We test wheels and instruments for lunar missions in a bed of fake moon soil, and our test team needs its own small four-wheeled rover to do it with. About five a year. It carries a 2 kg payload, 200 x 100 x 100 mm, which looks down at the soil, so it hangs underneath on four M4 screws at 50 x 164 mm. Keep 65 mm under it on the flat. The payload wants 28 V, 10 W and RS-422. On top, our lander mock-up holds the rover by six M5 screws: two rows 67.5 mm apart, at 91 mm steps. A solar panel comes later, hinged on three M3 screws 24.5 mm apart on either side.

It works at 4 cm/s and tops out at 10 cm/s, turns on the spot, climbs 30 degrees, and gets up a 100 mm step. It also comes down off that step at working speed, sometimes onto the concrete beside the bed. The operator sits up to 200 m away and has to see the ground ahead in both directions. I want an hour of hard driving on a charge, and one switch on the outside that stops every wheel. The soil is fine and abrasive and gets into everything. Rover without payload: 4 kg at most, and it has to fit a bay 560 long, 260 wide and 280 high.

Aim for $10,000 a rover in parts and shop time. We'll keep changing the wheel shape, so a new set of four should stay under $250 and go on beside the bed with hand tools. A small prototype shop makes it, with one fitter. There's no money for moulds or dies.

## Design

## What the soil bed and the step ask

With 3.5 kg of rover and 2 kg of payload, each wheel stands on 5.5 x 9.81 / 4 = 13.5 N. Three cases size the running gear:

- **Slope of 30 degrees.** If two wheels do all the work: 5.5 x 9.81 x 0.5 x 0.101 / 2 = 1.4 N m each.
- **Step of 100 mm.** If two wheels lift the whole weight up the face: 27 N x 0.101 m = 2.7 N m each.
- **Landing off the step on concrete.** I allow 360 N on a wheel that lands beside a spoke and 540 N square on a spoke. Both are estimates still to be tested.

The step also sets the belly height. With a 300 mm wheelbase the rover pitches 19.5 degrees. As the rear wheels reach the face, the step's edge passes 101 cos 19.5° - 182 sin 19.5° = 34 mm below the axle line. A payload with only 65 mm under it would touch. I put the belly 176 mm up, so the payload ends 24 mm below the axles and clears the edge by about 10 mm, or 6 mm when the wheels rest between two cleats.

## Layout: a high box on two straight axles

| Choice | Taken | Weighed against it |
|---|---|---|
| Frame | Rigid, no suspension | Rockers keep all wheels loaded, but add two pivots and a differential to seal against dust |
| Steering | Left and right sides at different speeds | Steered wheels must turn 56 degrees to spin on the spot; they then span about 390 mm, and need four more actuators |
| Drives | Back to back inside each axle line | Motors in the box need four belts or shafts down through the dust |
| Wheels | Printed | Milling each from a 202 x 37 mm disc starts with 3.2 kg of aluminium, and $250 a set is gone |
| Body | Milled from plate | Folded sheet needs inserts for the lander, payload and hinge threads, and has more seams to seal |

A rigid frame will sometimes lift a wheel. The torques above already allow for two wheels working alone. On the spot, even at a friction coefficient of 1, a wheel needs at most 13.5 x 0.101 = 1.4 N m, or 2.7 N m if the rover stands on two.

The box is 284 x 176 mm. A fork at each end reaches down to the axle, gripping the box with tabs above and below. Outriggers carry the drives' outer ends, and four diagonal struts run from them to the belly.

## Torque through a 22 mm drive

A bought 20 mm brushless motor with a 590:1 planetary gearhead gives 7.5 mN m x 590 x 0.49 = 2.2 N m continuously. I rate it at 2 N m, with a 3 N m peak over a step. At 57 degrees a second the wheel runs at 1.0 rad/s x 0.101 m = 10 cm/s.

The gearhead's 6 mm shaft must not carry the wheel. With the wheel 32 mm beyond the gearhead's nose, 360 N gives 360 x 32 / 21 = 550 MPa in it. So a steel wheel mount runs in two 6801 bearings in the housing's nose, and the gearhead sees only torque. The mount is bonded to the shaft: 3,000 N mm over a 3 mm radius and about 220 mm² is 4.5 MPa. A flat on the housing's flange under a ledge of the outrigger takes the reaction.

The bearings are 17 mm apart and the wheel's plane is 23.5 mm from the inner one, so the outer bearing carries 23.5 / 17 = 1.38 times the wheel load. That is 750 N in a landing square on a spoke, against a static rating near 1,040. With the bearings 11 mm apart it would be 1,150 N, and the races could dent; so the nose reaches deep into the wheel's hub.

## Wheels that are also the springs

With no suspension, the hoop takes the landing. It is PETG, 28 mm wide, on three spokes. The holes between the cleats would tear first if they opened on the face that stretches, so an unbroken ridge inside each flank takes that strain and the holes end in the trough between. The wheel prints lying flat, which keeps the hoop's bending along its layers; supports carry the hoop, as the hub stands proud on both sides.

The hub takes in the drive's nose, so its seat lies 6 mm outside the tread's plane. A landing of 540 N tips it with 540 x 6 = 3.2 N m, or 10.8 on the tread's inner edge, 20 mm away; the three screws' 3 kN, over flats 9 mm from the axis, hold 27 when fresh. PETG creeps under them, so the preload that stays must be measured and a time set for retightening. Even if the hub's skirt took the spoke's whole push as a ring, its 5 mm wall would see 0.24 x 540 x 17.5 / 83 = 27 MPa, against about 45 for PETG. A 3 mm wall would see 72.

To change a wheel, the fitter levers out the hub cap and undoes three M3 screws. Three flats on the mount carry the torque.

## Keeping dust out

Each drive has a felt ring, behind a hub skirt that covers the nose cap with a 1 mm gap. The box's seam is taped, its sockets are sealed, and the hinge and lander holes are blind. Film and tape close the axle round motors and plugs.

## Power, eyes and wires

Eight 18650 cells in series give 28.8 V and 8 x 3.6 x 3.3 = 95 Wh. At the 62 W peak (28 V x 2.2 A) that lasts 1.5 hours; four cells would last 0.8. They lie in a tub in the belly. The main switch drives only transistor gates, which cut the pack from the drives; a broken lead does the same.

The main board hangs under the lid, and seven silicone pads take its heat there. The pack starts at 33.6 V and falls as it empties, so the payload gets its 28 V from a buck-boost converter on this board, which accepts 5 to 36 V. Giving 10 W at 90% it loses 1.1 W, and its pad passes that to the lid for 1.1 x 0.85 / 0.154 = 6 degrees. The 1.6 mm board between them would add 1.1 x 1.6 / (0.3 x 0.154) = 38 as bare FR4, so it needs copper vias there, which aren't in the model yet. The converter is 3.4 mm high, in the 4.5 mm above the cells' clamp.

A camera in each end looks down 30 degrees from 197 mm up, so its axis meets the ground about 240 mm ahead of the wheels. The antenna stands on a plastic post above the metal lid.

Each drive has ten 0.8 mm cores, which run up the fork and unplug at its stem. No cable crosses a turning joint.

## How the shop makes five a year

| Pieces | Material | Process and what it asks |
|---|---|---|
| Tray, lid | Aluminium 6061-T6 | Milled from both sides; inside corners of 3.2 mm or more |
| Forks, outriggers, sleeves | Aluminium 6061-T6 | Milled; forks pocketed to save mass |
| Housings, nose caps, spacers, camera barrels | Aluminium 6061-T6 | Turned; both bearing seats in one chucking |
| Wheel mounts | Steel 42CrMo4 | Turned, milled, D bore broached |
| Struts | Aluminium 3003-H14 tube | Ends pressed flat and drilled |
| Wheels | PETG | Filament printed |
| Cell holders, clamps | ASA | Filament printed |
| Camera mounts | Resin | Printed |
| Hub caps, antenna post and dome | Acetal | Turned |
| Hub plates; cell tabs | Stainless 304; nickel silver | Laser cut |
| Felt rings; thermal pads | Felt; silicone | Cut from sheet |
| Boards | FR4 | Etched and reflowed |

Gearmotors, bearings, cells, camera modules, lenses, the payload's converter, connectors and screws are bought.

## Order of assembly and service

1. Build each drive: gearmotor into housing, then wheel mount, nose cap and bearings as one stack. The cap is screwed home before the bond cures.
2. Fill the tray with cells, monitor board, switch, sockets and cameras.
3. Lay the lid open beside the tray, plug the tray's leads in from above, then turn it over onto two dowels. Both stand on one side, so it fits one way only.
4. Screw each sleeve to its fork and push the drives with their outriggers into it. The housings line the parts up before the lap screws go in.
5. Slide these end frames onto the box, then fit struts, wheels and wraps.

Firmware loads through a sealed socket with the box shut. A worn drive is harder: its mount must be warmed and drawn off the shaft by a screw in its M8 thread.

## Check against the brief

| Target | Verdict |
|---|---|
| Bay 560 x 260 x 280 mm | Met: 502 x 241 x 250, the width taken across the hubs |
| 4 kg at most | Not shown yet: 3.5 kg by estimate; solid-printed wheels may add 0.3, and 3.8 is too close for an estimate. Weigh the first rover complete, and take mass off the frame if it is over |
| 65 mm clearance | Met: 73 mm under the payload at worst, with the wheels resting between two cleats; 72 under the pull cord on the rear axle |
| Lander, payload and hinge screws; payload supply | Met: screws, 10 W and RS-422, and a converter that holds the payload's supply at 28 V while the pack falls from 33.6 V |
| 10 cm/s | Met on firm ground; slip in soil to be tested |
| 30 degrees; turning on the spot | Torque met for climbing and for turning on four wheels (each 1.4 of 2 N m). Turning on two takes 2.7, which the drive gives only within its short 3 N m peak; how long it can hold that must be worked out; grip and soil drag to be tested, and so is parking, as there is no brake |
| Up a 100 mm step | To be tested: 2.7 of 3 N m leaves little, and solid wheels would make it 2.9. If the rover stalls, it needs a stronger gearmotor |
| Down the step onto concrete | Open. The bearings hold by calculation only if the load is central on the tread: square on a spoke, the outer bearing sees 540 x 23.5 / 17 = 750 N against a static rating near 1,040, and beside a spoke 500 N. On the tread's outer edge, 14 mm further out, the same 540 N would give 540 x 37.5 / 17 = 1,190 N, and the races may dent, so the outer bearing must be larger or the pair further apart. The PETG hoop's stress and fatigue aren't shown, and must be worked out too. How hard that edge lands must be tested, as must the 360 and 540 N themselves |
| One hour hard | Met: 1.5 hours by calculation |
| One stop switch | Met on the flat: it cuts every drive. On a slope only gear friction holds, to be tested; if the rover creeps, the drives need brakes |
| Sight both ways; 200 m radio; dust | To be tested |
| Wheel change by hand | Met: a blade and a hex key |
| $10,000 a rover, $250 a wheel set | Not costed; printed wheels, bought gearmotors and no moulds or dies serve it, but part prices and shop hours must be added up before release |

design.py (build123d, millimetres) builds the pieces and their assembly, and ends with product, the parts list, where each made piece names the folder of its shop programs. Its other words: bodies: what moves as one, the first standing still; joins: how the copies of a body hold; joints: a tree, each at 0 in the pose drawn; holds_by: the pair that keeps a setting, or hand, or load; couples: gears, screws, belts and cables; rolls: how it runs on the floor; cables: drawn only; order: each copy with the way it comes from, and how far; show: about six seconds of the product at work; along: threaded on before the wire is fixed; carries: the load of its use; yearly: how many are made in a year; spec: the ratings, loads, sizes and flows of such a product; drives: what moves each axis; tools: tool points with their payload; unit: two parts of one bought reducer or screw. Part 1 of 3:

FILE: design.py
"""CubeRover 2U prototype: a four-wheeled, skid-steered lunar payload carrier.

x runs along the axles, -y is the end with the antenna post. The box's pieces are built about the middle of its seam, the
end frames' about the middle of their axle with +y outward, and the drives' along z, outward from the rover's middle.
"""
import functools
import math

from build123d import *


# ---- Layout
WHEELBASE = 300
TRACK = 204
AXLE_Z = 100.3  # the rover stands on its cleats
SEAM_RISE = 106  # the box's seam above the axles
SPOKE_ANGLES = {"front right": 38, "front left": 37, "rear left": 38, "rear right": 24}  # above +y

# ---- Threads: tap drill and clearance hole
TAP_DRILL = {2: 1.6, 3: 2.5, 4: 3.3, 5: 4.2, 8: 6.8}
CLEAR = {2: 2.4, 3: 3.4, 4: 4.5, 5: 5.5}
CORNER_R = 3.2  # milled inside corners
LEAD_IN = 0.4  # chamfer at the mouth of a bore

# ---- Box: lid and tray
BOX_L, BOX_W = 284, 176
NOSE_W = 117  # across the stepped-in ends
SHOULDER_Y = 100  # where the sides turn in
SHOULDER_ANGLE = 30
SHOULDER_R, STEP_R, NOSE_R = 8, 8, 10
EDGE_R = 2
WALL = 3
LID_H, LID_T = 14, 3
RIM_H, FLOOR_T = 14, 2.5
END_PAD_Y, END_PAD_T = 119, 7.5  # thick floor under each fork
TUB_L, TUB_W, TUB_H, TUB_WALL, TUB_R = 180, 122, 16, 2, 8  # belly tub for the cells
TUB_FLOOR = FLOOR_T - RIM_H - TUB_H
BOSS_D, SMALL_BOSS_D = 10, 8
BOSS_TOP, BOSS_DEPTH = TUB_FLOOR + 6, 7.3  # bosses on the tub's floor
LID_SCREWS = [(sx * 50.5, sy * 102) for sx in (-1, 1) for sy in (-1, 1)]
LID_SCREW_SINK, LID_SCREW_BORE, LID_SCREW_DEPTH = 4, 6.5, 9
DOWELS = [(51, s * 134.5) for s in (-1, 1)]  # both on one side, so that the lid goes on one way only
DOWEL_D, DOWEL_L, DOWEL_SLIP, DOWEL_BLOCK = 3, 8, 3.1, (46, 129.5)
TAB_X, TAB_Y = 33.75, 125  # the forks' screws
TAB_SCREWS = [(sx * TAB_X, sy * TAB_Y) for sx in (-1, 1) for sy in (-1, 1)]
LANDER_HOLES = [(sx * TAB_X, y) for sx in (-1, 1) for y in (-91, 0, 91)]  # M5, by which the lander holds the rover
LANDER_DEPTH, TAB_DEPTH, TAB_BOSS_Z = 7.5, 10.5, 2
PANEL_HOLES = [(-77, -40), (-77, -67.5)]  # M3, for the solar panel's hold-down
HINGE_HOLES, HINGE_Z = (-24.5, 0, 24.5), 7.5  # M3 in both sides, for the solar panel's hinge
EDGE_BREAK = 0.3  # at 45 degrees, round the mouth of each tapped hole in the lid
HINGE_PAD, PANEL_PAD, PAD_REACH, PAD_RUN_OUT, BLIND_DEPTH = 9, 15, 3, 6, 7  # thick walls keep both sets of holes blind against dust
PAYLOAD_HOLES = [(sx * 25, sy * 82) for sx in (-1, 1) for sy in (-1, 1)]  # M4
PAYLOAD_DEPTH, PAYLOAD_RIB = 8.5, 8
GROMMET_X, GROMMET_Z, GROMMET_HOLE, GROMMET_D = 19, 5.5, 6, 9
SLIT_W, SLIT_H = 3, 3.2  # a finished harness is laid into its grommet's hole from the seam
SWITCH_Y, SWITCH_Z, SWITCH_WALL, SWITCH_HOLE = 66, -6.5, 5, 6.2
SWITCH_CASE, SWITCH_TAG, SWITCH_PITCH, SWITCH_BUSH, SWITCH_PIVOT, SWITCH_TILT = 9.7, 4.2, 4.7, 9, 6.9, 12.5
CHARGE_AT, PAYLOAD_SOCKET_AT, SERVICE_AT = (-76.5, 24), (76.5, -64), (-76.5, 0)  # under the rim, where a hand reaches them beside payload and struts
PANEL_SOCKETS_AT = (CHARGE_AT, PAYLOAD_SOCKET_AT, SERVICE_AT)
SOCKET_HOLE, PANEL_SOCKET_L = 8.2, 13

# ---- Boards
BOARD_L, BOARD_W, BOARD_T, BOARD_Z = 190, 144, 1.6, 4  # BOARD_Z: its face toward the lid
BOARD_SCREWS = [(x, sy * 90) for x in (-67, 0, 67) for sy in (-1, 1)] + [(-67, -16.5), (67, -16.5), (-7, 6), (7, -18)]
BOARD_POSTS = [(67, sy * 41) for sy in (-1, 1)]  # they back the board where plugs are pushed in
DRIVER_SPOTS = [(sx * TAB_X, sy * 62) for sx in (-1, 1) for sy in (-1, 1)]
PROCESSOR_SPOT, CONVERTER_SPOT, PAYLOAD_SUPPLY_SPOT = (0, 34), (-45, 24), (45, 24)
HOT_SPOTS = [*DRIVER_SPOTS, PROCESSOR_SPOT, CONVERTER_SPOT, PAYLOAD_SUPPLY_SPOT]
PAYLOAD_SUPPLY_SIZE = (17.5, 11.25, 3.42)  # it hangs over a cell clamp, with 1 mm to spare
PAD_D, PAD_T, PAD_GAP = 14, 1, 0.85  # thermal pads
MONITOR_L, MONITOR_W, MONITOR_Y = 126, 35, 21
MONITOR_SCREWS = [(sx * 11.5, sy * (MONITOR_L / 2 - 6)) for sx in (-1, 1) for sy in (-1, 1)]

# ---- Cells: 18650, in two packs of two by two
CELL_D, CELL_L, CELL_PITCH, CELL_GAP, CELL_PLAY = 18.4, 65, 19.4, 10, 0.35
CAN_L, CELL_CAP_D = 64.7, 8  # a flat-topped cell
INSULATOR_BORE, INSULATOR_D, INSULATOR_T = 10, 18, 0.25  # covers the can's rim at the plus end
PACK_X, PACK_W, PACK_FLOOR, PACK_END = 38.2, 40, 1.6, 2.3
PACK_SCREWS = (-78, 0, 78)
PACK_SOCKET_D, PACK_LUG_W, PACK_FLOAT = 7.5, 11, 0.6  # the middle boss places the holder; at the ends it floats by more than the print shrinks
CELL_Z = TUB_FLOOR + PACK_FLOOR + CELL_D / 2
CLAMP_TOP, CLAMP_T, CLAMP_W, CLAMP_BAND, CLAMP_BANDS = -2.1, 9.8, 39.5, 10, (-50, -25, 25, 50)
HOOD_REACH, HOOD_ROOF, TONGUE_ROOM, LEAD_PLAY = 4, 1.2, (7.4, 3.6), 0.5  # the clamp's hoods shut each live tongue in a pocket of its own
LEAD_GROOVE_Y, LEAD_GROOVE_W, LEAD_GROOVE_H = 17.6, 2.4, 2.8  # the middle tap's lead crosses the clamp's back
LINK_X = 7.7  # the wire between the outer column's two tongues
FOAM_T, FOAM_GAP, FOAM_W, FOAM_L = 1.6, 1.1, 6, 40  # a strip on each cell, squeezed 31% by the clamp
THERMISTOR_Y, THERMISTOR_LEAN = 37, 75
STRIP_T, STRIP_W, STRIP_TONGUE, TONGUE_HOLE, TONGUE_HOLE_Z = 0.3, 6, 13, 0.7, 11.5  # the tongues are soldered clear of the cells
FUSE_D, FUSE_L, FUSE_WIRE, FUSE_LEAD = 2.4, 7.1, 0.6, 1.2  # each lead leaves its tongue through a fuse

# ---- Cameras
CAMERA_TILT = 30
CAMERA_Y, CAMERA_Z = 147.5, -9.5  # the middle of the barrel's mouth
BARREL_D, BARREL_L, BARREL_MOUTH, BARREL_HOOD = 20, 18, 16.5, 8
LENS_THREAD, LENS_PITCH = 12, 0.5  # S-mount, M12 x 0.5
FOCUS_ROOM = 0.8  # under the lens's head; it is focused in its thread and locked with lacquer
LENS_HEAD_D, LENS_FRONT, LENS_NOTCH_W, LENS_NOTCH_H = 16, -2.5, 1.5, 1  # a lens spanner turns it from the front by two notches
CAMERA_SCREW_X, CAMERA_SCREW_DEPTH = 8, 7
MOUNT_W, MOUNT_BACK, MOUNT_Y = 25, 2, 124
MOUNT_SCREW_X, MOUNT_SCREW_Y, MOUNT_EAR_T = 18.5, 131, 3

# ---- Antenna post
POST_AT = (22.5, -110.5)
POST_FOOT_D, POST_FOOT_H, POST_WAIST_D, POST_WAIST_Z, POST_BLEND_R, POST_TOP_D, POST_H = 20.5, 1.5, 12, 5.5, 6, 18, 16.5
POST_SPIGOT_D, POST_SPIGOT_H, POST_THREAD, POST_STUD_L, POST_RELIEF, POST_BORE = 10, 6, 8, 9, 2, 4  # spigot and stud are threaded
POST_PITCH, RELIEF_DEPTH = 1, 0.7
DOME_D, DOME_SKIRT_D, DOME_SKIRT_H, DOME_H = 17, 19, 3, 13
DOME_THREAD_L, DOME_ROOM_L = 8, 10.3

# ---- Fork
FORK_BACK, FORK_FRONT, FORK_TOP_FRONT = (BOX_L - WHEELBASE) / 2, 3, -4
ARM_W, ARM_ANGLE, ARM_KNEE_Z, ARM_KNEE_R = 14.5, 30, 84, 8
STEM_W = 24
TAB_T, TAB_R, TAB_PLAY, TAB_PAST = 3, 5, 0.1, 5.5
FORK_TOP = SEAM_RISE + LID_H + TAB_T
FORK_RIM, FORK_WEB, FORK_POCKET_R = 1.5, 2, 1.6
SLOPE_Z = 92  # the front face leans back above this
LAP_SCREWS = [(14.5, 49), (10, 41)]  # the outriggers', the lower one
LAP_BOSS_D, LAP_RELIEF, LAP_RELIEF_DEPTH = 4.6, (33, 42.3, 9), 4  # round the upper screw's boss: from and to along the arm, and how far across
STEM_SCREW_X, STEM_SCREW_Z = 6, 23

# ---- Outrigger
BEAM_FRONT, BEAM_BACK, BEAM_ANGLE, BEAM_DEPTH = -4, -13, 26, 15
BEAM_TOE_Z = 14  # its lower edge, at the hanger
BEAM_PLATE, BEAM_RIB, BEAM_RIB_FROM, BEAM_RIB_TO = 3.5, 3, 29, 62  # a plate with a rib on its back
BEAM_HEEL, BEAM_BLEND_R = 2.5, 10
LAP_TOE, LAP_TIP, LAP_SHOULDER, LAP_EDGE, LAP_R, LAP_PLAY = 3.5, 13.5, 21, 3.5, 3, 0.05  # the end that lies behind the fork
HANGER_IN, HANGER_OUT, HANGER_TOP, HANGER_R = 76.5, 81, 37, 6
HANGER_FRONT, HANGER_KNEE_Z = 8.5, 11  # where it leaves the ring
RING_D, RING_OUT = 28, 79.5
LUG_BACK, LUG_BOTTOM = -24, 26

# ---- Struts
STRUT_D, STRUT_WALL, STRUT_X, STRUT_FLAT, STRUT_END = 6, 1, 67.5, 13, 5
STRUT_FACE, STRUT_SEAT = STRUT_X + STRUT_D / 2, STRUT_X + STRUT_D / 2 - 2 * STRUT_WALL  # outer and inner face of its flats, which are pressed to its outer side
STRUT_LOW = (-19.5, 32)  # its eye on the outrigger
STRUT_HIGH = (7.5, -21)  # its eye on the tub
STRUT_PAD_L, STRUT_RUN_OUT = 26, 4
STRUT_DEPTH = 7.5  # blind in the tub's 9.5 wall, so that no screw can reach the cells behind it
STRUT_RUN = (WHEELBASE / 2 + STRUT_LOW[0] - STRUT_HIGH[0], SEAM_RISE + STRUT_HIGH[1] - STRUT_LOW[1])
STRUT_SPAN = math.hypot(*STRUT_RUN)

# ---- Axle sleeve
SLEEVE_D, SLEEVE_L, SLEEVE_BORE = 29, 60, 24
SLEEVE_LUG_BACK, SLEEVE_LUG_TOP, WINDOW_Z = -13.5, 29, 3
EAR_W, EAR_L, EAR_BOTTOM, SLIT = 10, 10, -21, 1
CLAMP_SCREW_Z, SPOT_FACE_D = -17, 6.3  # each clamp screw's head bears on a spot face

# ---- Drive, as distances from the rover's middle
ENCODER_AT, MOTOR_AT, GEARHEAD_AT, GEARHEAD_FACE, SHAFT_TIP = 1.5, 7, 24, 68, 86
MOTOR_D, GEARHEAD_D, GEAR_RATIO = 20, 22, 590
PILOT_D, GEARHEAD_PCD, SHAFT_D, SHAFT_FLAT = 10, 15, 6, 2.5
HOUSING_D, HOUSING_AT, BULKHEAD_T, HOUSING_END = 23.97, 13, 3, 97.7
GEARHEAD_SEAT, PILOT_SEAT = 22.05, 10.05
FLANGE_FLAT = 12.6  # lies under the hanger's ledge and takes the motor's torque
NOSE_THREAD, NOSE_PITCH, NOSE_RELIEF = 25, 1, 2
BEARING_BORE, BEARING_D, BEARING_W = 12, 21, 5  # 6801
BEARING_AT, SPACER_L, SHOULDER_BORE = 76, 12, 19.3  # 17 mm between the bearings keeps a landing's 750 N under the outer one's static rating
BEARINGS_END = BEARING_AT + 2 * BEARING_W + SPACER_L
CAP_D, CAP_AT, CAP_END, CAP_BORE, CAP_FLATS, CAP_FLATS_L = 28, 84.5, 103, 14.6, 26, 4
FELT_D, FELT_BORE, FELT_T, FELT_GROOVE, FELT_AT = 20, 13.2, 2, 1.6, 100  # squeezed 12% on the wheel mount, 20% in its groove
SPINDLE_AT, SEAL_D, SPINDLE_FLANGE_D, SPINDLE_FLANGE_AT = 73.7, 14, 24, 103.5
CLIP_GROOVE_D, CLIP_GROOVE_W = 11.5, 1.1  # DIN 471, 12 x 1
DRIVE_BORE_END, DRIVE_PLAY = 87, 0.04  # retaining compound fills the play: 4.5 MPa of its 25 at 3 N m
JACK_THREAD, JACK_DEPTH = 8, 10  # a screw in this thread presses a 5 mm pin on the shaft's tip, and draws the warmed mount off
INNER_SPACER, OUTER_SPACER = (12.05, 14.5), (15, 20.95)  # bore, outside; the inner one keeps the outer within 0.25 of the axis until it is in its seat
SPACER_RECESS_D, SPACER_RECESS, SPACER_LEAD_IN = 19.2, 0.5, 0.3  # it touches the bearings' outer rings only
WHEEL_PCD, WHEEL_SCREWS = 17.5, 3
DRIVE_FLAT = 9  # three flats on the wheel mount's flange, between the screws, carry the torque: 13 MPa on the wheel at 3 N m

# ---- Wheel, about its middle plane
WHEEL_R, WHEEL_W = 101, 28
HOOP_EDGE_R, HOOP_CROWN_R, HOOP_T, HOOP_BAND, HOOP_BLEND_R = 93.5, 96, 2.2, 16, 7
BAND_T = 5.5  # the hoop is thicker inward at its holes
# The hoops are the rover's only springs. As they are of PETG, an unbroken ridge inside each flank takes the bending off the holes
RIDGE_R, RIDGE_FROM, RIDGE_TO, RIDGE_BLEND_R = 87.5, 7.5, 12.5, 1
TROUGH_W, TROUGH_BLEND_R = 10, 3  # the floor between the ridges
HOOP_LIP_R = 0.6
CLEATS, CLEAT_T, CLEAT_R = 12, HOOP_T, 5
HOOP_HOLE_D, HOOP_HOLE_Z, HOOP_HOLE_STEP = 4.5, 4, 4
SPOKES, RIB_T, RIB_W, WEB_T = 3, HOOP_T, 25, 2
WEB_ROOT, WEB_TIP, WEB_END, WEB_R = 17, 1, 85, 45  # the web's half width at the axis and where it runs out into the rib, and its blend
RIB_ROOT_R = 6.5  # beyond the web the rib bends with the hoop, and blends into it
NECK_T, NECK_W = 6, 18  # as the web runs out, the rib's middle thickens toward the hoop
DISC_AT, DISC_D, DISC_T = 47, 27, HOOP_T
HUB_SEAT = 6  # the wheel mount's face lies this far outside the wheel's middle plane
HUB_IN_D, HUB_IN_L, HUB_OUT_D, HUB_OUT_L = 40, 18, 29, 18.6
HUB_SKIRT_D, HUB_PLAY, HUB_FLOOR, HUB_RECESS_D = 30, 0.15, 10, 24.6
HUB_PLATE_D, HUB_PLATE_T = 23.2, 1.5  # spreads the screws' 3 kN over the hub's floor, at 10 MPa
HUB_CAP_AT, HUB_CAP_D, HUB_CAP_L, HUB_SCREW_ROOM = 13.5, 24.2, 4.6, 23.6
O_RING_BORE, O_RING_CORD, O_GROOVE_D, O_GROOVE_W = 21, 2, 21.4, 2.8  # squeezed 20%, it holds and seals the cap
PRY_W, PRY_Z = 3, 16.5  # a notch through the hub's rim, in which a blade levers the cap out by its lip

# ---- Tapes and dust wraps
TAPE_T = 0.25
BAND_W, DOT_D = 8, 9
FILM_Y, FILM_Z, FILM_DROP, FILM_STRAIGHT, FILM_NECK, FILM_END = 16.2, 19.5, 4, 31, 45, 50
GREEN_END = 73
FILM_OPENING = (26, -13.8, 11.5)  # width, back, front; it lies inside the wrap
FILM_TAPE_L, FILM_TAPE_W, FILM_TAPE_TAIL, END_TAPE_FOLD = 30, 5, 12, 4
WRAP_LOW, WRAP_HIGH = (2, 31, 14.5, 0.5), (33.5, 40, 10.5, 2.2)  # height, width, front, depth of the crease between the bundles
WRAP_BACK_W, WRAP_BACK_R, WRAP_FRONT_R = 27.5, 3, 6
WRAP_RIM_Z, WRAP_RIM_ANGLE = 36, 22  # where it is pressed down on the fork
LOBE_D, LOBE_FROM, LOBE_TO = 13, 42, 24.5  # it is drawn in round each bundle; distances below the tie
SEAL_BORE, SEAL_L = 4, 6  # the sealant round the cores, in each grommet and in the mouth of each lobe
TIE_AT, TIE_BORE, TIE_W, TIE_T = (29.5, 5.7, 65), 3.2, 2.5, 1

# ---- Wiring
CORE_D, POWER_D, TAP_D, SIGNAL_D = 0.8, 1.4, 1, 2  # over the insulation: AWG 28, AWG 22, AWG 26, and a screened lead
BEND = 3  # the least radius of a bend, in diameters
# Connectors: pitch, end allowance, thickness, length, and how far the plug stands out
GH, EH, PH, ZH, IN_LINE = (1.25, 4.5, 4.25, 4.1, 2.7), (2.5, 5, 3.8, 6, 2.1), (2, 3.9, 4.5, 6, 2), (1.5, 3, 3.5, 4.5, 1.1), (1.25, 4.5, 4.25, 6.9, 2.7)
IN_LINE_X, IN_LINE_Z = 8.2, 30.5  # each drive unplugs on the fork's stem, under the wrap
BUNDLE_LOOP = [(41, 9, 88), (38.5, 11.5, 102), (27, 6, 110.5)]  # the bundles' slack, in front of the fork
BUNDLE_D, BUNDLE_HEART, LOOP_SPREAD = 2.9, 1, 2  # in a seal, eight cores lie on a circle round two
# A drive's cores and their colours, in ways 1 to 10 of every drive plug and lead plug
DRIVE_CORES = {"U": "#5a2a5e", "V": "#2c3f94", "W": "#e8b820", "GND": "black", "+3V3": "red", "HALL1": "grey", "HALL2": "#e07020", "HALL3": "#6b4226", "ENC_A": "white", "ENC_B": "#2f7d5b"}
PIGTAIL_X, PIGTAIL_PITCH, PIGTAIL_ANGLE = 2.6, 0.95, 45  # where the cores leave the motor
CORD_PATHS = ([(-1, -8), (5, -44), (14, -86), (25, -121), (25, -146), (25, -166)], [(13, -8), (16, -40), (17, -86), (27, -121), (29, -140), (27, -166)])  # on the lid
PLUG_IN, PLUG_GRIP = 3, 0.02
RADIO_AT, RADIO_SIZE, RADIO_JACK, ANTENNA_STEM = (0, -68), (18, 19.2, 3.2), (-5.9, -7.4), 10
DRIVE_SOCKET_X, END_SOCKET_Y = 30, 91
SIDE_SOCKET_X, CAMERA_SOCKET_Y, POWER_SOCKET_Y, DATA_SOCKET_Y, DEBUG_SOCKET_Y = 64, 50, 18, -4, -29  # the leads from the tray all plug in along the board's +x edge
CLIP_AT, CLIP_W, CLIP_L, CLIP_T, CLIP_GAP = (78.4, 84), 12.6, 12, 1, 2  # a clip holds them to the floor at each end of that side
PACK_SOCKET_X, PACK_SOCKET_Y, OUTPUT_SOCKET_Y, CONTROL_SOCKET_Y = 13.5, -14, 52, 79

LOW = (Align.CENTER, Align.CENTER, Align.MIN)
HIGH = (Align.CENTER, Align.CENTER, Align.MAX)


def sin(angle):
    return math.sin(math.radians(angle))


def cos(angle):
    return math.cos(math.radians(angle))


def tan(angle):
    return math.tan(math.radians(angle))


def circle_points(diameter, count, start=90):
    return [(diameter / 2 * cos(start + 360 * k / count), diameter / 2 * sin(start + 360 * k / count)) for k in range(count)]


def rounded(points):
    """A face through (x, y) or (x, y, corner radius) points."""
    with BuildSketch(mode=Mode.PRIVATE) as face:
        with BuildLine():
            Polyline(*[p[:2] for p in points], close=True)
        make_face()
        for x, y, r in (p for p in points if len(p) == 3):
            fillet(face.vertices().sort_by_distance((x, y, 0))[0], r)
    return face.sketch


def both_sides(half):
    """A half outline at +x, closed by its mirror image."""
    return [*half, *[(-p[0], *p[1:]) for p in reversed(half) if p[0]]]


def four_corners(quarter):
    """A quarter outline, running from +x toward +y, closed by its mirror images."""
    upper = both_sides(quarter)
    return [*upper, *[(p[0], -p[1], *p[2:]) for p in reversed(upper)]]


def half_section(points):
    """A face of (radius, z) points, to revolve about z."""
    return Plane.XZ * rounded(points)


def circles(builder, diameter):
    """The round edges of this size."""
    return builder.edges().filter_by(GeomType.CIRCLE).filter_by(lambda edge: abs(2 * edge.radius - diameter) < 1e-3)


def front_plane(y):
    """Sketches in (x, z) at this y; it extrudes toward -y."""
    return Plane.XZ.offset(-y)


# ================================================================ Box
def box_quarter(inset):
    """A quarter of the box's outline, inset from its outer face."""
    x, nose, end = BOX_W / 2 - inset, NOSE_W / 2 - inset, BOX_L / 2 - inset
    y = SHOULDER_Y - inset * tan((90 - SHOULDER_ANGLE) / 2)
    return [(x, y, SHOULDER_R - inset), (nose, y + (x - nose) * tan(SHOULDER_ANGLE), STEP_R + inset), (nose, end, NOSE_R - inset)]


def box_outline(inset=0):
    return rounded(four_corners(box_quarter(inset)))


def wall_pads(pads):
    """The corners of a thick stretch of the +x wall, in steps of (from y, to y, thickness)."""
    wall, crown = BOX_W / 2 - WALL, [(BOX_W / 2 - thickness, y, CORNER_R) for *ends, thickness in pads for y in ends]
    return [(wall, crown[0][1] - PAD_RUN_OUT, CORNER_R), *crown, (wall, crown[-1][1] + PAD_RUN_OUT, CORNER_R)] if pads else []


def box_room(left_pads=(), right_pads=()):
    """The room inside the walls, with a block for a dowel in each corner of the ends."""
    shoulder, step, (nose, end, _) = box_quarter(WALL)
    x, y = DOWEL_BLOCK
    points = four_corners([shoulder, step, (nose, y, CORNER_R), (x, y, 4), (x, end, CORNER_R)])
    half = len(points) // 2
    return rounded([*points[:half], *[(-x, y, r) for x, y, r in reversed(wall_pads(right_pads))], *points[half:], *wall_pads(left_pads)])


def make_lid():
    ceiling, hinge_pad = LID_H - LID_T, (HINGE_HOLES[0] - PAD_REACH, HINGE_HOLES[-1] + PAD_REACH, HINGE_PAD)
    panel_pad = (PANEL_HOLES[1][1] - PAD_REACH, PANEL_HOLES[0][1] + PAD_REACH, PANEL_PAD)
    with BuildPart() as lid:
        extrude(box_outline(), amount=LID_H, dir=(0, 0, 1))
        fillet(lid.edges().group_by(Axis.Z)[-1], EDGE_R)
        extrude(box_room([hinge_pad], [panel_pad, hinge_pad]), amount=ceiling, dir=(0, 0, 1), mode=Mode.SUBTRACT)
        Box(MOUNT_W + 0.2, BOX_L, ceiling, align=LOW, mode=Mode.SUBTRACT)  # the cameras' notches
        for places, diameter, foot in (
            (LID_SCREWS, BOSS_D, 0),
            (TAB_SCREWS, BOSS_D, TAB_BOSS_Z),
            (BOARD_SCREWS + BOARD_POSTS, SMALL_BOSS_D, BOARD_Z),
            (LANDER_HOLES, BOSS_D, BOARD_Z + PAD_GAP),
            (HOT_SPOTS, PAD_D + 1, BOARD_Z + PAD_GAP),
        ):
            with BuildSketch(Plane.XY.offset(foot)):
                with Locations(*places):
                    Circle(diameter / 2)
            extrude(amount=ceiling - foot)
        with Locations((0, 0, LID_H)):
            with Locations(*LID_SCREWS):
                CounterBoreHole(CLEAR[3] / 2, LID_SCREW_BORE / 2, LID_SCREW_SINK)
            for places, d, depth in ((TAB_SCREWS, 5, TAB_DEPTH), (LANDER_HOLES, 5, LANDER_DEPTH), (BOARD_SCREWS, 3, LID_H), (PANEL_HOLES, 3, BLIND_DEPTH)):
                with Locations(*places):
                    CounterSinkHole(d / 2, d / 2 + EDGE_BREAK, depth, 90)
            with Locations(POST_AT):
                Hole(SOCKET_HOLE / 2)
        with Locations(*DOWELS):
            Hole(DOWEL_SLIP / 2, DOWEL_L / 2 + 1)
        with Locations(*[Location((side * BOX_W / 2, y, HINGE_Z), (0, 90 * side, 0)) for side in (-1, 1) for y in HINGE_HOLES]):
            CounterSinkHole(3 / 2, 3 / 2 + EDGE_BREAK, BLIND_DEPTH, 90)
        with Locations(*[(sx * GROMMET_X, sy * BOX_L / 2) for sx in (-1, 1) for sy in (-1, 1)]):
            Box(SLIT_W, 2 * WALL + 2, SLIT_H, align=LOW, mode=Mode.SUBTRACT)
            with Locations((0, 0, GROMMET_Z)):
                Cylinder(GROMMET_HOLE / 2, 2 * WALL + 2, rotation=(90, 0, 0), mode=Mode.SUBTRACT)
    return lid.part


def tub_outline():
    """The belly tub, with a pad for the struts on each side."""
    return rounded(four_corners([(STRUT_SEAT, STRUT_PAD_L / 2, 2), (TUB_W / 2, STRUT_PAD_L / 2 + STRUT_RUN_OUT, CORNER_R), (TUB_W / 2, TUB_L / 2, TUB_R)]))


def tub_room():
    """The room in the tub, with a rib for each payload screw at its ends."""
    x, y = TUB_W / 2 - TUB_WALL, TUB_L / 2 - TUB_WALL
    hole_x, hole_y = PAYLOAD_HOLES[-1]
    a, b, tip, r = hole_x + PAYLOAD_RIB / 2, hole_x - PAYLOAD_RIB / 2, hole_y - PAYLOAD_RIB / 2, PAYLOAD_RIB / 2 - 0.1
    return rounded(four_corners([(x, y, TUB_R - TUB_WALL), (a, y, CORNER_R), (a, tip, r), (b, tip, r), (b, y, CORNER_R)]))


def monitor_screws():
    return [(x, y + MONITOR_Y) for x, y in MONITOR_SCREWS]


def pack_screws():
    return [(side * PACK_X, y) for side in (-1, 1) for y in PACK_SCREWS]


def mount_screws():
    return [(sx * MOUNT_SCREW_X, sy * MOUNT_SCREW_Y) for sx in (-1, 1) for sy in (-1, 1)]


def make_tray():
    floor, bottom = FLOOR_T - RIM_H, -RIM_H - TUB_H
    room = box_room(right_pads=[(SWITCH_Y - 9, SWITCH_Y + 9, SWITCH_WALL)])
    with BuildPart() as tray:
        extrude(box_outline(), amount=RIM_H, dir=(0, 0, -1))
        fillet(tray.edges().group_by(Axis.Z)[0], EDGE_R)
        extrude(Plane.XY.offset(-RIM_H) * tub_outline(), amount=TUB_H, dir=(0, 0, -1))
        extrude(room, amount=RIM_H - END_PAD_T, dir=(0, 0, -1), mode=Mode.SUBTRACT)
        with BuildSketch() as middle:
            add(room)
            Rectangle(BOX_W, 2 * END_PAD_Y, mode=Mode.INTERSECT)
            fillet([v for v in middle.vertices() if abs(abs(v.Y) - END_PAD_Y) < 0.01], CORNER_R)
        extrude(amount=-floor, dir=(0, 0, -1), mode=Mode.SUBTRACT)
        extrude(tub_room(), amount=-TUB_FLOOR, dir=(0, 0, -1), mode=Mode.SUBTRACT)
        with Locations(*LID_SCREWS):
            Cylinder(BOSS_D / 2, -floor, align=HIGH)
            Hole(3 / 2, LID_SCREW_DEPTH)
        with Locations((0, 0, BOSS_TOP)):
            with Locations(*monitor_screws(), *pack_screws()):
                Cylinder(SMALL_BOSS_D / 2 - 0.5, BOSS_TOP - TUB_FLOOR, align=HIGH)
                Hole(3 / 2, BOSS_DEPTH)
        with BuildSketch():  # the cameras' notches
            with Locations((0, BOX_L / 2), (0, -BOX_L / 2)):
                RectangleRounded(MOUNT_W + 0.2, BOX_L - 2 * MOUNT_Y, CORNER_R)
        extrude(amount=-RIM_H, mode=Mode.SUBTRACT)
        with Locations(*DOWELS):
            Hole(DOWEL_D / 2, DOWEL_L / 2)
        with Locations(*TAB_SCREWS):
            Hole(5 / 2)
        with Locations(*mount_screws()):
            Hole(3 / 2)
        with Locations(*PANEL_SOCKETS_AT):
            Hole(SOCKET_HOLE / 2)
        with Locations(*[(x, y, bottom) for x, y in PAYLOAD_HOLES]):
            Hole(4 / 2, PAYLOAD_DEPTH)
        with Locations(*[(sx * STRUT_SEAT, sy * STRUT_HIGH[0], STRUT_HIGH[1]) for sx in (-1, 1) for sy in (-1, 1)]):
            Cylinder(3 / 2, 2 * STRUT_DEPTH, rotation=(0, 90, 0), mode=Mode.SUBTRACT)
        with Locations((-BOX_W / 2, SWITCH_Y, SWITCH_Z)):
            Cylinder(SWITCH_HOLE / 2, 2 * SWITCH_WALL + 2, rotation=(0, 90, 0), mode=Mode.SUBTRACT)
    return tray.part


def post_body():
    """The post's outside above the lid: a foot, a waist, a flare, and the threaded spigot for the dome."""
    foot, spigot, top = POST_FOOT_D / 2, POST_SPIGOT_D / 2, POST_H + POST_SPIGOT_H
    return [(foot, 0), (foot, POST_FOOT_H), (POST_WAIST_D / 2, POST_WAIST_Z, POST_BLEND_R), (POST_TOP_D / 2, POST_H - 1), (POST_TOP_D / 2, POST_H),
            (spigot - RELIEF_DEPTH, POST_H), (spigot - RELIEF_DEPTH, POST_H + POST_RELIEF), (spigot, POST_H + POST_RELIEF), (spigot, top - 0.6), (spigot - 0.6, top)]


def make_antenna_post():
    stud, bore = POST_THREAD / 2, POST_BORE / 2
    with BuildPart() as post:
        revolve(half_section([(bore, -POST_STUD_L), (stud - 0.6, -POST_STUD_L), (stud, 0.6 - POST_STUD_L), (stud, -POST_RELIEF), (stud - RELIEF_DEPTH, -POST_RELIEF),
                              (stud - RELIEF_DEPTH, 0), *post_body(), (bore, POST_H + POST_SPIGOT_H)]), Axis.Z)
    return post.part


def make_antenna_dome():
    r = DOME_D / 2
    with BuildPart() as dome:
        Cylinder(DOME_SKIRT_D / 2, DOME_SKIRT_H, align=LOW)
        Cylinder(r, DOME_H - r, align=LOW)
        with Locations((0, 0, DOME_H - r)):
            Sphere(r, arc_size1=0, align=LOW)
        Cylinder(POST_SPIGOT_D / 2, DOME_THREAD_L, align=LOW, mode=Mode.SUBTRACT)
        Cylinder((POST_SPIGOT_D - POST_PITCH) / 2, DOME_ROOM_L, align=LOW, mode=Mode.SUBTRACT)
    return dome.part


# ================================================================ Cameras
CAMERA = Location(Plane((0, CAMERA_Y, CAMERA_Z), x_dir=(1, 0, 0), z_dir=(0, cos(CAMERA_TILT), -sin(CAMERA_TILT))))


def make_camera_barrel():
    """Lens hood and lens holder in one; its mouth is at z = 0."""
    with BuildPart() as barrel:
        Cylinder(BARREL_D / 2, BARREL_L, align=HIGH)
        chamfer(barrel.edges().filter_by(GeomType.CIRCLE), 0.4)
        CounterBoreHole(LENS_THREAD / 2, BARREL_MOUTH / 2, BARREL_HOOD)
        with Locations((-CAMERA_SCREW_X, 0, -BARREL_L), (CAMERA_SCREW_X, 0, -BARREL_L)):
            Hole(2 / 2, CAMERA_SCREW_DEPTH)
    return barrel.part


def make_camera_mount():
    """Fills the notch in the box's end, bedded in silicone against dust, and holds the barrel at its tilt; built where it sits in the box."""
    face, top, depth = BOX_L / 2, LID_H - LID_T - 0.1, BARREL_L + MOUNT_BACK
    with BuildPart() as mount:
        with BuildSketch(Plane.XY.offset(-RIM_H)):
            with Locations((0, face)):
                RectangleRounded(MOUNT_W, 2 * (face - MOUNT_Y - 0.1), CORNER_R)
        extrude(amount=RIM_H + top)
        with Locations(CAMERA):
            Cylinder(BARREL_D / 2 + 1.3, depth, align=HIGH)
        split(bisect_by=Plane(CAMERA).offset(-depth))
        split(bisect_by=front_plane(face))
        split(bisect_by=Plane.XY.offset(top), keep=Keep.BOTTOM)
        with BuildSketch(Plane.XY.offset(END_PAD_T - RIM_H)):  # ears, on the tray's end pad
            with Locations((0, MOUNT_SCREW_Y + 1.5)):
                RectangleRounded(2 * MOUNT_SCREW_X + 9, 11, 3)
            with Locations((-MOUNT_SCREW_X, MOUNT_SCREW_Y), (MOUNT_SCREW_X, MOUNT_SCREW_Y)):
                Circle(CLEAR[3] / 2, mode=Mode.SUBTRACT)
            Rectangle(MOUNT_W - 2, BOX_L, mode=Mode.SUBTRACT)
        extrude(amount=MOUNT_EAR_T)
        with Locations(CAMERA):
            Cylinder(BARREL_D / 2 + 0.1, BARREL_L, align=HIGH, mode=Mode.SUBTRACT)
            Cylinder(5, depth + 1, align=HIGH, mode=Mode.SUBTRACT)  # the sensor's window
            with Locations((-CAMERA_SCREW_X, 0), (CAMERA_SCREW_X, 0)):
                Cylinder(CLEAR[2] / 2, depth + 1, align=HIGH, mode=Mode.SUBTRACT)
    return mount.part


# ================================================================ End frames
ARM_IN, ARM_OUT = TAB_X - ARM_W / 2, TAB_X + ARM_W / 2
OUTER_KNEE_Z = ARM_KNEE_Z - ARM_W * tan(ARM_ANGLE / 2)
CROTCH_Z = ARM_KNEE_Z - ARM_IN / tan(ARM_ANGLE)
TAB_UNDER = SEAM_RISE - RIM_H - TAB_PLAY  # the lower tabs' upper face
TAB_END = TAB_Y - WHEELBASE / 2 - TAB_PAST


def arm_point(along, across):
    """A point of the slanted arm: along it down from the inner knee, across it outward from the inner edge."""
    return (ARM_IN - along * sin(ARM_ANGLE) + across * cos(ARM_ANGLE), ARM_KNEE_Z - along * cos(ARM_ANGLE) - across * sin(ARM_ANGLE))


def arm_outer_x(z):
    return ARM_OUT - (OUTER_KNEE_Z - z) * tan(ARM_ANGLE)


def fork_outline():
    neck = OUTER_KNEE_Z - (ARM_OUT - STEM_W / 2) / tan(ARM_ANGLE)
    return rounded(both_sides([(STEM_W / 2, SLEEVE_D / 2), (STEM_W / 2, neck, ARM_KNEE_R), (ARM_OUT, OUTER_KNEE_Z, ARM_KNEE_R), (ARM_OUT, FORK_TOP),
                               (ARM_IN, FORK_TOP), (ARM_IN, ARM_KNEE_Z, ARM_KNEE_R), (0, CROTCH_Z, CORNER_R)]))


def fork_pockets():
    """One arm's pockets: a long one beside the box, and a truss of triangles below it."""
    a, b, rim = FORK_RIM, ARM_W - FORK_RIM, FORK_TOP - FORK_RIM
    return [
        [(ARM_IN + a, rim), (ARM_IN + a, ARM_KNEE_Z + 15), (ARM_IN + b, ARM_KNEE_Z + 1), (ARM_IN + b, rim)],
        [(ARM_IN + a, ARM_KNEE_Z + 12.5), (ARM_IN + a, ARM_KNEE_Z - 1), (ARM_IN + b, ARM_KNEE_Z - 1.5)],
        [arm_point(1.5, a + 0.5), arm_point(14, b), arm_point(-3.5, b)],
        [arm_point(3.5, a), arm_point(29, a), arm_point(16.3, b)],
        [arm_point(18.5, b), arm_point(31.5, a), arm_point(31.5, b)],
    ]


def lap_relief():
    """A shallow pocket that leaves a boss round the upper lap screw."""
    (x, z), (start, end, across), r = LAP_SCREWS[0], LAP_RELIEF, LAP_BOSS_D / 2
    below = (ARM_IN - x) * sin(ARM_ANGLE) + (ARM_KNEE_Z - z) * cos(ARM_ANGLE) + r
    beside = (x - ARM_IN) * cos(ARM_ANGLE) + (ARM_KNEE_Z - z) * sin(ARM_ANGLE) - r
    corners = [(start, beside), (start, FORK_RIM), (end, FORK_RIM), (end, across), (below, across)]
    return [*[(*arm_point(*corner), FORK_POCKET_R) for corner in corners], (*arm_point(below, beside), r)]


def make_fork():
    with BuildPart() as fork:
        extrude(front_plane(FORK_FRONT) * fork_outline(), amount=FORK_FRONT - FORK_BACK, dir=(0, -1, 0))
        lean = rounded([(FORK_FRONT, SLOPE_Z), (FORK_FRONT, FORK_TOP), (FORK_TOP_FRONT, FORK_TOP)])
        extrude(Plane.YZ * lean, amount=ARM_OUT, both=True, mode=Mode.SUBTRACT)
        for side in (-1, 1):
            for pocket in fork_pockets():
                face = rounded([(side * x, z, FORK_POCKET_R) for x, z in pocket])
                extrude(front_plane(FORK_FRONT) * face, amount=FORK_FRONT - FORK_BACK - FORK_WEB, dir=(0, -1, 0), mode=Mode.SUBTRACT)
            relief = rounded([(side * x, z, r) for x, z, r in lap_relief()])
            extrude(front_plane(FORK_FRONT) * relief, amount=LAP_RELIEF_DEPTH, dir=(0, -1, 0), mode=Mode.SUBTRACT)
            left, right = side * ARM_IN, side * ARM_OUT
            tab = rounded([(left, FORK_BACK), (left, TAB_END, TAB_R), (right, TAB_END, TAB_R), (right, FORK_BACK)])
            for z in (FORK_TOP, TAB_UNDER):  # over the lid and under the tray
                extrude(Plane.XY.offset(z) * tab, amount=TAB_T, dir=(0, 0, -1))
        with Locations(*[(side * TAB_X, TAB_Y - WHEELBASE / 2, FORK_TOP) for side in (-1, 1)]):
            Hole(CLEAR[5] / 2)
        with BuildSketch(front_plane(FORK_FRONT)):
            with Locations(*[(side * x, z) for side in (-1, 1) for x, z in LAP_SCREWS]):
                Circle(3 / 2)
            with Locations((-STEM_SCREW_X, STEM_SCREW_Z), (STEM_SCREW_X, STEM_SCREW_Z)):
                Circle(3 / 2)
        extrude(amount=FORK_FRONT - FORK_BACK, mode=Mode.SUBTRACT)
    return fork.part


def beam_z(x, up=0):
    """The height of the outrigger's lower edge at x, or of a line that far above it."""
    return BEAM_TOE_Z + (HANGER_IN - x) * tan(BEAM_ANGLE) + up / cos(BEAM_ANGLE)


def beam_x(z, up=0):
    return HANGER_IN - (z - BEAM_TOE_Z - up / cos(BEAM_ANGLE)) / tan(BEAM_ANGLE)


@functools.cache
def make_left_outrigger():
    """A beam that laps behind the fork's arm, and a hanger whose ring carries the drive's outer end."""
    lap_low, lap_high, toe = LAP_SCREWS[1][1] - LAP_EDGE, beam_z(LAP_SHOULDER, BEAM_DEPTH), BEAM_TOE_Z - BEAM_HEEL
    with BuildPart() as outrigger:
        beam = rounded([(HANGER_OUT, toe), (HANGER_OUT, HANGER_TOP), (beam_x(HANGER_TOP, BEAM_DEPTH), HANGER_TOP, BEAM_BLEND_R),
                        (LAP_SHOULDER, lap_high, 2), (LAP_TIP, lap_high, LAP_R), (LAP_TOE, lap_low, LAP_R), (beam_x(lap_low), lap_low, BEAM_BLEND_R),
                        (HANGER_IN, BEAM_TOE_Z, CORNER_R), (HANGER_IN, toe)])
        extrude(front_plane(BEAM_FRONT) * beam, amount=BEAM_FRONT - BEAM_BACK, dir=(0, -1, 0))
        below, above = lap_low - 1, lap_high + 1
        rebate = rounded([(0, below), (arm_outer_x(below) + LAP_PLAY, below), (arm_outer_x(above) + LAP_PLAY, above), (0, above)])
        extrude(front_plane(BEAM_FRONT) * rebate, amount=BEAM_FRONT - FORK_BACK, dir=(0, -1, 0), mode=Mode.SUBTRACT)
        for rib, edge in (((BEAM_DEPTH - BEAM_RIB) / 2, -5), ((BEAM_DEPTH + BEAM_RIB) / 2, BEAM_DEPTH + 5)):
            a, b = BEAM_RIB_FROM, BEAM_RIB_TO
            relief = rounded([(a, beam_z(a, edge)), (a, beam_z(a, rib), CORNER_R), (b, beam_z(b, rib), CORNER_R), (b, beam_z(b, edge))])
            extrude(front_plane(BEAM_BACK) * relief, amount=BEAM_FRONT - BEAM_BACK - BEAM_PLATE, dir=(0, 1, 0), mode=Mode.SUBTRACT)
        with BuildSketch(Plane.YZ.offset(HANGER_IN)) as hanger:
            add(rounded([(HANGER_FRONT, 0), (HANGER_FRONT, HANGER_KNEE_Z), (FORK_FRONT, HANGER_TOP, HANGER_R), (BEAM_BACK, HANGER_TOP), (BEAM_BACK, 0)]))
            Circle(RING_D / 2)
            fillet(hanger.vertices().sort_by_distance((HANGER_FRONT, HANGER_KNEE_Z, 0))[0], CORNER_R)
        extrude(amount=HANGER_OUT - HANGER_IN)
        with BuildSketch(Plane.YZ.offset(RING_OUT)):  # the seat of the housing's flange, under a ledge
            with Locations((0, FLANGE_FLAT + 0.05)):
                Rectangle(2 * RING_D, 2 * RING_D, align=(Align.CENTER, Align.MAX))
        extrude(amount=HANGER_OUT - RING_OUT, mode=Mode.SUBTRACT)
        lug = rounded([(BEAM_BACK, LUG_BOTTOM), (BEAM_BACK, HANGER_TOP), (LUG_BACK, HANGER_TOP), (LUG_BACK, LUG_BOTTOM)])
        extrude(Plane.YZ.offset(HANGER_OUT) * lug, amount=HANGER_OUT - STRUT_FACE, dir=(-1, 0, 0))
        with BuildSketch(Plane.YZ.offset(HANGER_OUT)):
            Circle(SLEEVE_BORE / 2)
            with Locations(STRUT_LOW):
                Circle(3 / 2)
        extrude(amount=STRUT_X - HANGER_OUT, mode=Mode.SUBTRACT)
        chamfer(circles(outrigger, SLEEVE_BORE).group_by(Axis.X)[-1], LEAD_IN)
        with BuildSketch(front_plane(BEAM_FRONT)):
            with Locations(*LAP_SCREWS):
                Circle(CLEAR[3] / 2)
        extrude(amount=BEAM_FRONT - BEAM_BACK, mode=Mode.SUBTRACT)
    return outrigger.part


def make_right_outrigger():
    with BuildPart() as outrigger:
        add(mirror(make_left_outrigger(), Plane.YZ, mode=Mode.PRIVATE))
    return outrigger.part

def make_axle_sleeve():
    """A slit tube that clamps the drives' inner ends, with a lug behind the fork's stem and a window for the leads."""
    r = SLEEVE_D / 2
    with BuildPart() as sleeve:
        with BuildSketch(Plane.YZ) as section:
            Circle(r)
            with Locations((0, EAR_BOTTOM)):
                Rectangle(EAR_W, -EAR_BOTTOM, align=(Align.CENTER, Align.MIN))
            fillet([v for v in section.vertices() if EAR_BOTTOM + 1 < v.Y < -5], CORNER_R)
        extrude(amount=SLEEVE_L / 2, both=True)
        lug = rounded([(SLEEVE_LUG_BACK, 0), (FORK_FRONT, 0), (FORK_FRONT, r), (FORK_BACK, r), (FORK_BACK, SLEEVE_LUG_TOP), (SLEEVE_LUG_BACK, SLEEVE_LUG_TOP)])
        extrude(Plane.YZ * lug, amount=STEM_W / 2, both=True)
        waist = SLEEVE_L / 2 - EAR_L
        relief = rounded([(-waist, EAR_BOTTOM - 1), (-waist, -r, CORNER_R), (waist, -r, CORNER_R), (waist, EAR_BOTTOM - 1)])
        extrude(Plane.XZ * relief, amount=r, both=True, mode=Mode.SUBTRACT)
        window = rounded([(-STEM_W / 2, r + 1), (-STEM_W / 2, WINDOW_Z, CORNER_R), (STEM_W / 2, WINDOW_Z, CORNER_R), (STEM_W / 2, r + 1)])
        extrude(front_plane(FORK_FRONT) * window, amount=r, dir=(0, 1, 0), mode=Mode.SUBTRACT)
        Cylinder(SLEEVE_BORE / 2, SLEEVE_L, rotation=(0, 90, 0), mode=Mode.SUBTRACT)
        chamfer([edge for edge in circles(sleeve, SLEEVE_BORE) if abs(edge.center().X) > waist], LEAD_IN)
        Box(SLEEVE_L, SLIT, -EAR_BOTTOM, align=HIGH, mode=Mode.SUBTRACT)
        for y, way, diameter in ((EAR_W / 2, -1, SPOT_FACE_D), (0, -1, CLEAR[3]), (0, 1, 3)):  # clamp screws: spot-faced and clear in front, tapped behind
            with BuildSketch(front_plane(y)):
                with Locations(*[(side * (waist + EAR_L / 2), CLAMP_SCREW_Z) for side in (-1, 1)]):
                    Circle(diameter / 2)
            extrude(amount=way * r, mode=Mode.SUBTRACT)
        with BuildSketch(front_plane(FORK_BACK)):
            with Locations((-STEM_SCREW_X, STEM_SCREW_Z), (STEM_SCREW_X, STEM_SCREW_Z)):
                Circle(CLEAR[3] / 2)
        extrude(amount=r, mode=Mode.SUBTRACT)
    return sleeve.part


def make_strut():
    """A tube along x, both ends pressed flat to its +z side and drilled; the lower eye is over the origin."""
    start, end, cone = -STRUT_END, STRUT_SPAN + STRUT_END, 1.2 * STRUT_D
    wide, flush = math.pi * (STRUT_D - STRUT_WALL) / 2 + STRUT_WALL, Plane.YZ.shift_origin((0, 0, STRUT_D / 2 - STRUT_WALL))
    with BuildPart() as strut:
        with BuildSketch(Plane.YZ.offset(start + STRUT_FLAT + cone)):
            Circle(STRUT_D / 2)
            Circle(STRUT_D / 2 - STRUT_WALL, mode=Mode.SUBTRACT)
        extrude(amount=end - start - 2 * (STRUT_FLAT + cone))
        for tip, way in ((start, 1), (end, -1)):
            with BuildSketch(flush.offset(tip)):
                SlotOverall(wide, 2 * STRUT_WALL)
            extrude(amount=way * STRUT_FLAT)
            for inset, mode in ((0, Mode.ADD), (STRUT_WALL - 0.05, Mode.SUBTRACT)):
                with BuildSketch(flush.offset(tip + way * STRUT_FLAT)):
                    SlotOverall(wide - 2 * inset, 2 * (STRUT_WALL - inset))
                with BuildSketch(Plane.YZ.offset(tip + way * (STRUT_FLAT + cone))):
                    SlotOverall(STRUT_D - 2 * inset - 0.01, STRUT_D - 2 * inset - 0.02)
                loft(ruled=True, mode=mode)
        with Locations((0, 0), (STRUT_SPAN, 0)):
            Hole(CLEAR[3] / 2)
    return strut.part


# ================================================================ Wheel
def hoop_line(share):
    """The hoop's section, that share of its thickness inside its tread: a flat band for the holes, and a bevel to each edge."""
    edge, crown = HOOP_EDGE_R - share * HOOP_T, HOOP_CROWN_R - share * BAND_T
    return [(edge, -WHEEL_W / 2), (crown, -HOOP_BAND / 2, HOOP_BLEND_R), (crown, HOOP_BAND / 2, HOOP_BLEND_R), (edge, WHEEL_W / 2)]


def hoop_inside():
    """The hoop's inner face: from each thin lip over a ridge, and into the trough under the holes."""
    flank = [(HOOP_EDGE_R - HOOP_T, WHEEL_W / 2, HOOP_LIP_R), (RIDGE_R, RIDGE_TO, RIDGE_BLEND_R), (RIDGE_R, RIDGE_FROM, RIDGE_BLEND_R),
             (HOOP_CROWN_R - BAND_T, TROUGH_W / 2, TROUGH_BLEND_R)]
    return [*flank, *[(r, -z, blend) for r, z, blend in reversed(flank)]]


def flange_section(play=0.0):
    """The wheel mount's flange, with a flat between each two screws."""
    with BuildSketch(mode=Mode.PRIVATE) as section:
        Circle(SPINDLE_FLANGE_D / 2 + play)
        RegularPolygon(DRIVE_FLAT + play, WHEEL_SCREWS, major_radius=False, mode=Mode.INTERSECT)
    return section.sketch


def wheel_screws():
    return circle_points(WHEEL_PCD, WHEEL_SCREWS, 0)


def neck_outline(thickness):
    """A spoke's rib along y, from the round stiffener outward: it tapers to this thickness, and flares into the hoop."""
    half = thickness / 2
    root, neck, toe = (RIB_T / 2, DISC_AT), (half, RIDGE_R - RIB_ROOT_R), (half + RIB_ROOT_R, RIDGE_R)
    with BuildSketch(mode=Mode.PRIVATE) as outline:
        with BuildLine():
            Polyline(toe, (toe[0], WHEEL_R), (0, WHEEL_R), (0, DISC_AT), root)
            taper = Line(root, neck)
            TangentArc(neck, toe, tangent=taper % 1)
        make_face()
        mirror(about=Plane.YZ)
    return outline.sketch


@functools.cache
def make_wheel():
    half, inner = WHEEL_W / 2, HOOP_CROWN_R - BAND_T / 2
    with BuildPart() as room:  # all that lies inside the hoop's middle surface
        revolve(half_section([(0, -half), *hoop_line(0.5), (0, half)]), Axis.Z)
    with BuildPart() as cleat:
        plate = rounded([(80, 0.1 - half), (WHEEL_R, 0.1 - half, CLEAT_R), (WHEEL_R, half - 0.1, CLEAT_R), (80, half - 0.1)])
        extrude(Plane.XZ * plate, amount=CLEAT_T / 2, both=True)
        add(room.part, mode=Mode.SUBTRACT)
    with BuildPart() as rib:  # its edges stay thin all along
        sections = ((-RIB_W / 2, RIB_T), (-NECK_W / 2, NECK_T), (NECK_W / 2, NECK_T), (RIB_W / 2, RIB_T))
        loft([Pos(0, 0, z) * neck_outline(thickness) for z, thickness in sections], ruled=True)
        Box(RIB_T, DISC_AT, RIB_W, align=(Align.CENTER, Align.MIN, Align.CENTER))
    with BuildPart() as wheel:
        # spokes: a flat web, crossed by a rib and a round stiffener on each spoke
        crotch = WEB_ROOT / (sin(180 / SPOKES) + cos(180 / SPOKES) * (WEB_ROOT - WEB_TIP) / WEB_END)
        star = []
        for a in range(0, 360, 360 // SPOKES):
            star += [(WEB_END * cos(a) - s * WEB_TIP * sin(a), WEB_END * sin(a) + s * WEB_TIP * cos(a)) for s in (-1, 1)]
            star += [(crotch * cos(a + 180 / SPOKES), crotch * sin(a + 180 / SPOKES), WEB_R)]
        extrude(rounded(star), amount=WEB_T / 2, both=True)
        with PolarLocations(0, SPOKES, -90):
            add(rib.part)
        with PolarLocations(DISC_AT, SPOKES):
            Cylinder(DISC_D / 2, DISC_T, rotation=(0, 90, 0))
        add(room.part, mode=Mode.INTERSECT)
        # hub: a skirt over the drive's nose, a socket for the wheel mount's flange, a recess for plate, screws and cap
        with Locations((0, 0, -HUB_IN_L)):
            Cylinder(HUB_IN_D / 2, HUB_IN_L + HUB_SEAT + WEB_T / 2, align=LOW)
        Cylinder(HUB_OUT_D / 2, HUB_OUT_L, align=LOW)
        mouth = SPINDLE_FLANGE_AT - TRACK / 2 + 0.3
        with Locations((0, 0, mouth)):
            Cylinder(HUB_SKIRT_D / 2, HUB_IN_L + HUB_SEAT, align=HIGH, mode=Mode.SUBTRACT)
        extrude(Plane.XY.offset(HUB_SEAT) * flange_section(HUB_PLAY), amount=HUB_SEAT - mouth, dir=(0, 0, -1), mode=Mode.SUBTRACT)
        chamfer(wheel.faces().filter_by(Plane.XY).filter_by_position(Axis.Z, mouth - 0.01, mouth + 0.01)[0].inner_wires()[0].edges(), LEAD_IN)
        with Locations((0, 0, HUB_OUT_L)):
            CounterBoreHole(HUB_SCREW_ROOM / 2, HUB_RECESS_D / 2, HUB_OUT_L - HUB_CAP_AT, HUB_OUT_L - HUB_FLOOR)
        chamfer(circles(wheel, HUB_RECESS_D).group_by(Axis.Z)[-1], LEAD_IN)
        with Locations((-HUB_OUT_D / 2, 0, PRY_Z)):
            Box(HUB_OUT_D - HUB_SCREW_ROOM, PRY_W, HUB_OUT_L, align=LOW, mode=Mode.SUBTRACT)
        with Locations(*wheel_screws()):
            Hole(CLEAR[3] / 2)
        # the crowned hoop, its cleats, and staggered holes between them, except over each spoke's flare
        revolve(half_section([*hoop_line(0), *hoop_inside()]), Axis.Z)
        with PolarLocations(0, CLEATS, 180 / CLEATS):
            add(cleat.part)
        holes = [(360 / CLEATS * n + HOOP_HOLE_STEP * k, z) for n in range(CLEATS) for k in range(-3, 4)
                 for z in ((-HOOP_HOLE_Z, HOOP_HOLE_Z) if k % 2 else (0,))]
        with Locations(*[Rot(0, 0, a) * Pos(inner, 0, z) for a, z in holes if abs(math.remainder(a, 360 / SPOKES)) > HOOP_HOLE_STEP]):
            Cylinder(HOOP_HOLE_D / 2, 3 * BAND_T, rotation=(0, 90, 0), mode=Mode.SUBTRACT)
    return wheel.part


def make_hub_plate():
    with BuildPart() as plate:
        with BuildSketch():
            Circle(HUB_PLATE_D / 2)
            with Locations(*wheel_screws()):
                Circle(CLEAR[3] / 2, mode=Mode.SUBTRACT)
        extrude(amount=HUB_PLATE_T)
    return plate.part


def make_hub_cap():
    with BuildPart() as cap:
        Cylinder(HUB_CAP_D / 2, HUB_CAP_L, align=LOW)
        chamfer(cap.edges().group_by(Axis.Z)[0], 0.1)
        with BuildSketch(Plane.XY.offset(HUB_CAP_L / 2)):
            Circle(HUB_CAP_D / 2)
            Circle(O_GROOVE_D / 2, mode=Mode.SUBTRACT)
        extrude(amount=O_GROOVE_W / 2, both=True, mode=Mode.SUBTRACT)
    return cap.part


def make_cap_ring():
    with BuildPart() as o_ring:
        Torus((O_RING_BORE + O_RING_CORD) / 2, O_RING_CORD / 2)
    return o_ring.part


# ================================================================ Drive
def make_drive_housing():
    """A thin tube for the gearmotor, a bulkhead for its screws, and a threaded nose for the wheel's bearings."""
    r, nose, relief = HOUSING_D / 2, NOSE_THREAD / 2, NOSE_THREAD / 2 - RELIEF_DEPTH
    seat, bearing, wall = GEARHEAD_SEAT / 2, BEARING_D / 2, GEARHEAD_FACE + BULKHEAD_T
    with BuildPart() as housing:
        revolve(half_section([
            (seat + 0.3, HOUSING_AT), (r - 0.3, HOUSING_AT), (r, HOUSING_AT + 0.3), (r, RING_OUT), (RING_D / 2, RING_OUT), (RING_D / 2, HANGER_OUT),
            (relief, HANGER_OUT), (relief, HANGER_OUT + NOSE_RELIEF), (nose, HANGER_OUT + NOSE_RELIEF), (nose, HOUSING_END - 0.6), (nose - 0.6, HOUSING_END),
            (bearing + 0.3, HOUSING_END), (bearing, HOUSING_END - 0.3), (bearing, BEARING_AT), (SHOULDER_BORE / 2, BEARING_AT), (SHOULDER_BORE / 2, wall),
            (PILOT_SEAT / 2, wall), (PILOT_SEAT / 2, GEARHEAD_FACE), (seat, GEARHEAD_FACE), (seat, HOUSING_AT + 0.3)]), Axis.Z)
        with Locations((0, FLANGE_FLAT, RING_OUT)):
            Box(RING_D, 3, HANGER_OUT - RING_OUT, align=(Align.CENTER, Align.MIN, Align.MIN), mode=Mode.SUBTRACT)
        with Locations(*[(x, y, GEARHEAD_FACE) for x, y in circle_points(GEARHEAD_PCD, 3)]):
            Cylinder(CLEAR[2] / 2, BULKHEAD_T, align=LOW, mode=Mode.SUBTRACT)
    return housing.part


def shaft_section(play=0.0):
    """The gearhead's 6 mm shaft at its flat."""
    with BuildSketch(mode=Mode.PRIVATE) as section:
        Circle((SHAFT_D + play) / 2)
        with Locations((0, SHAFT_FLAT + play / 2)):
            Rectangle(2 * SHAFT_D, SHAFT_D, align=(Align.CENTER, Align.MIN), mode=Mode.SUBTRACT)
    return section.sketch
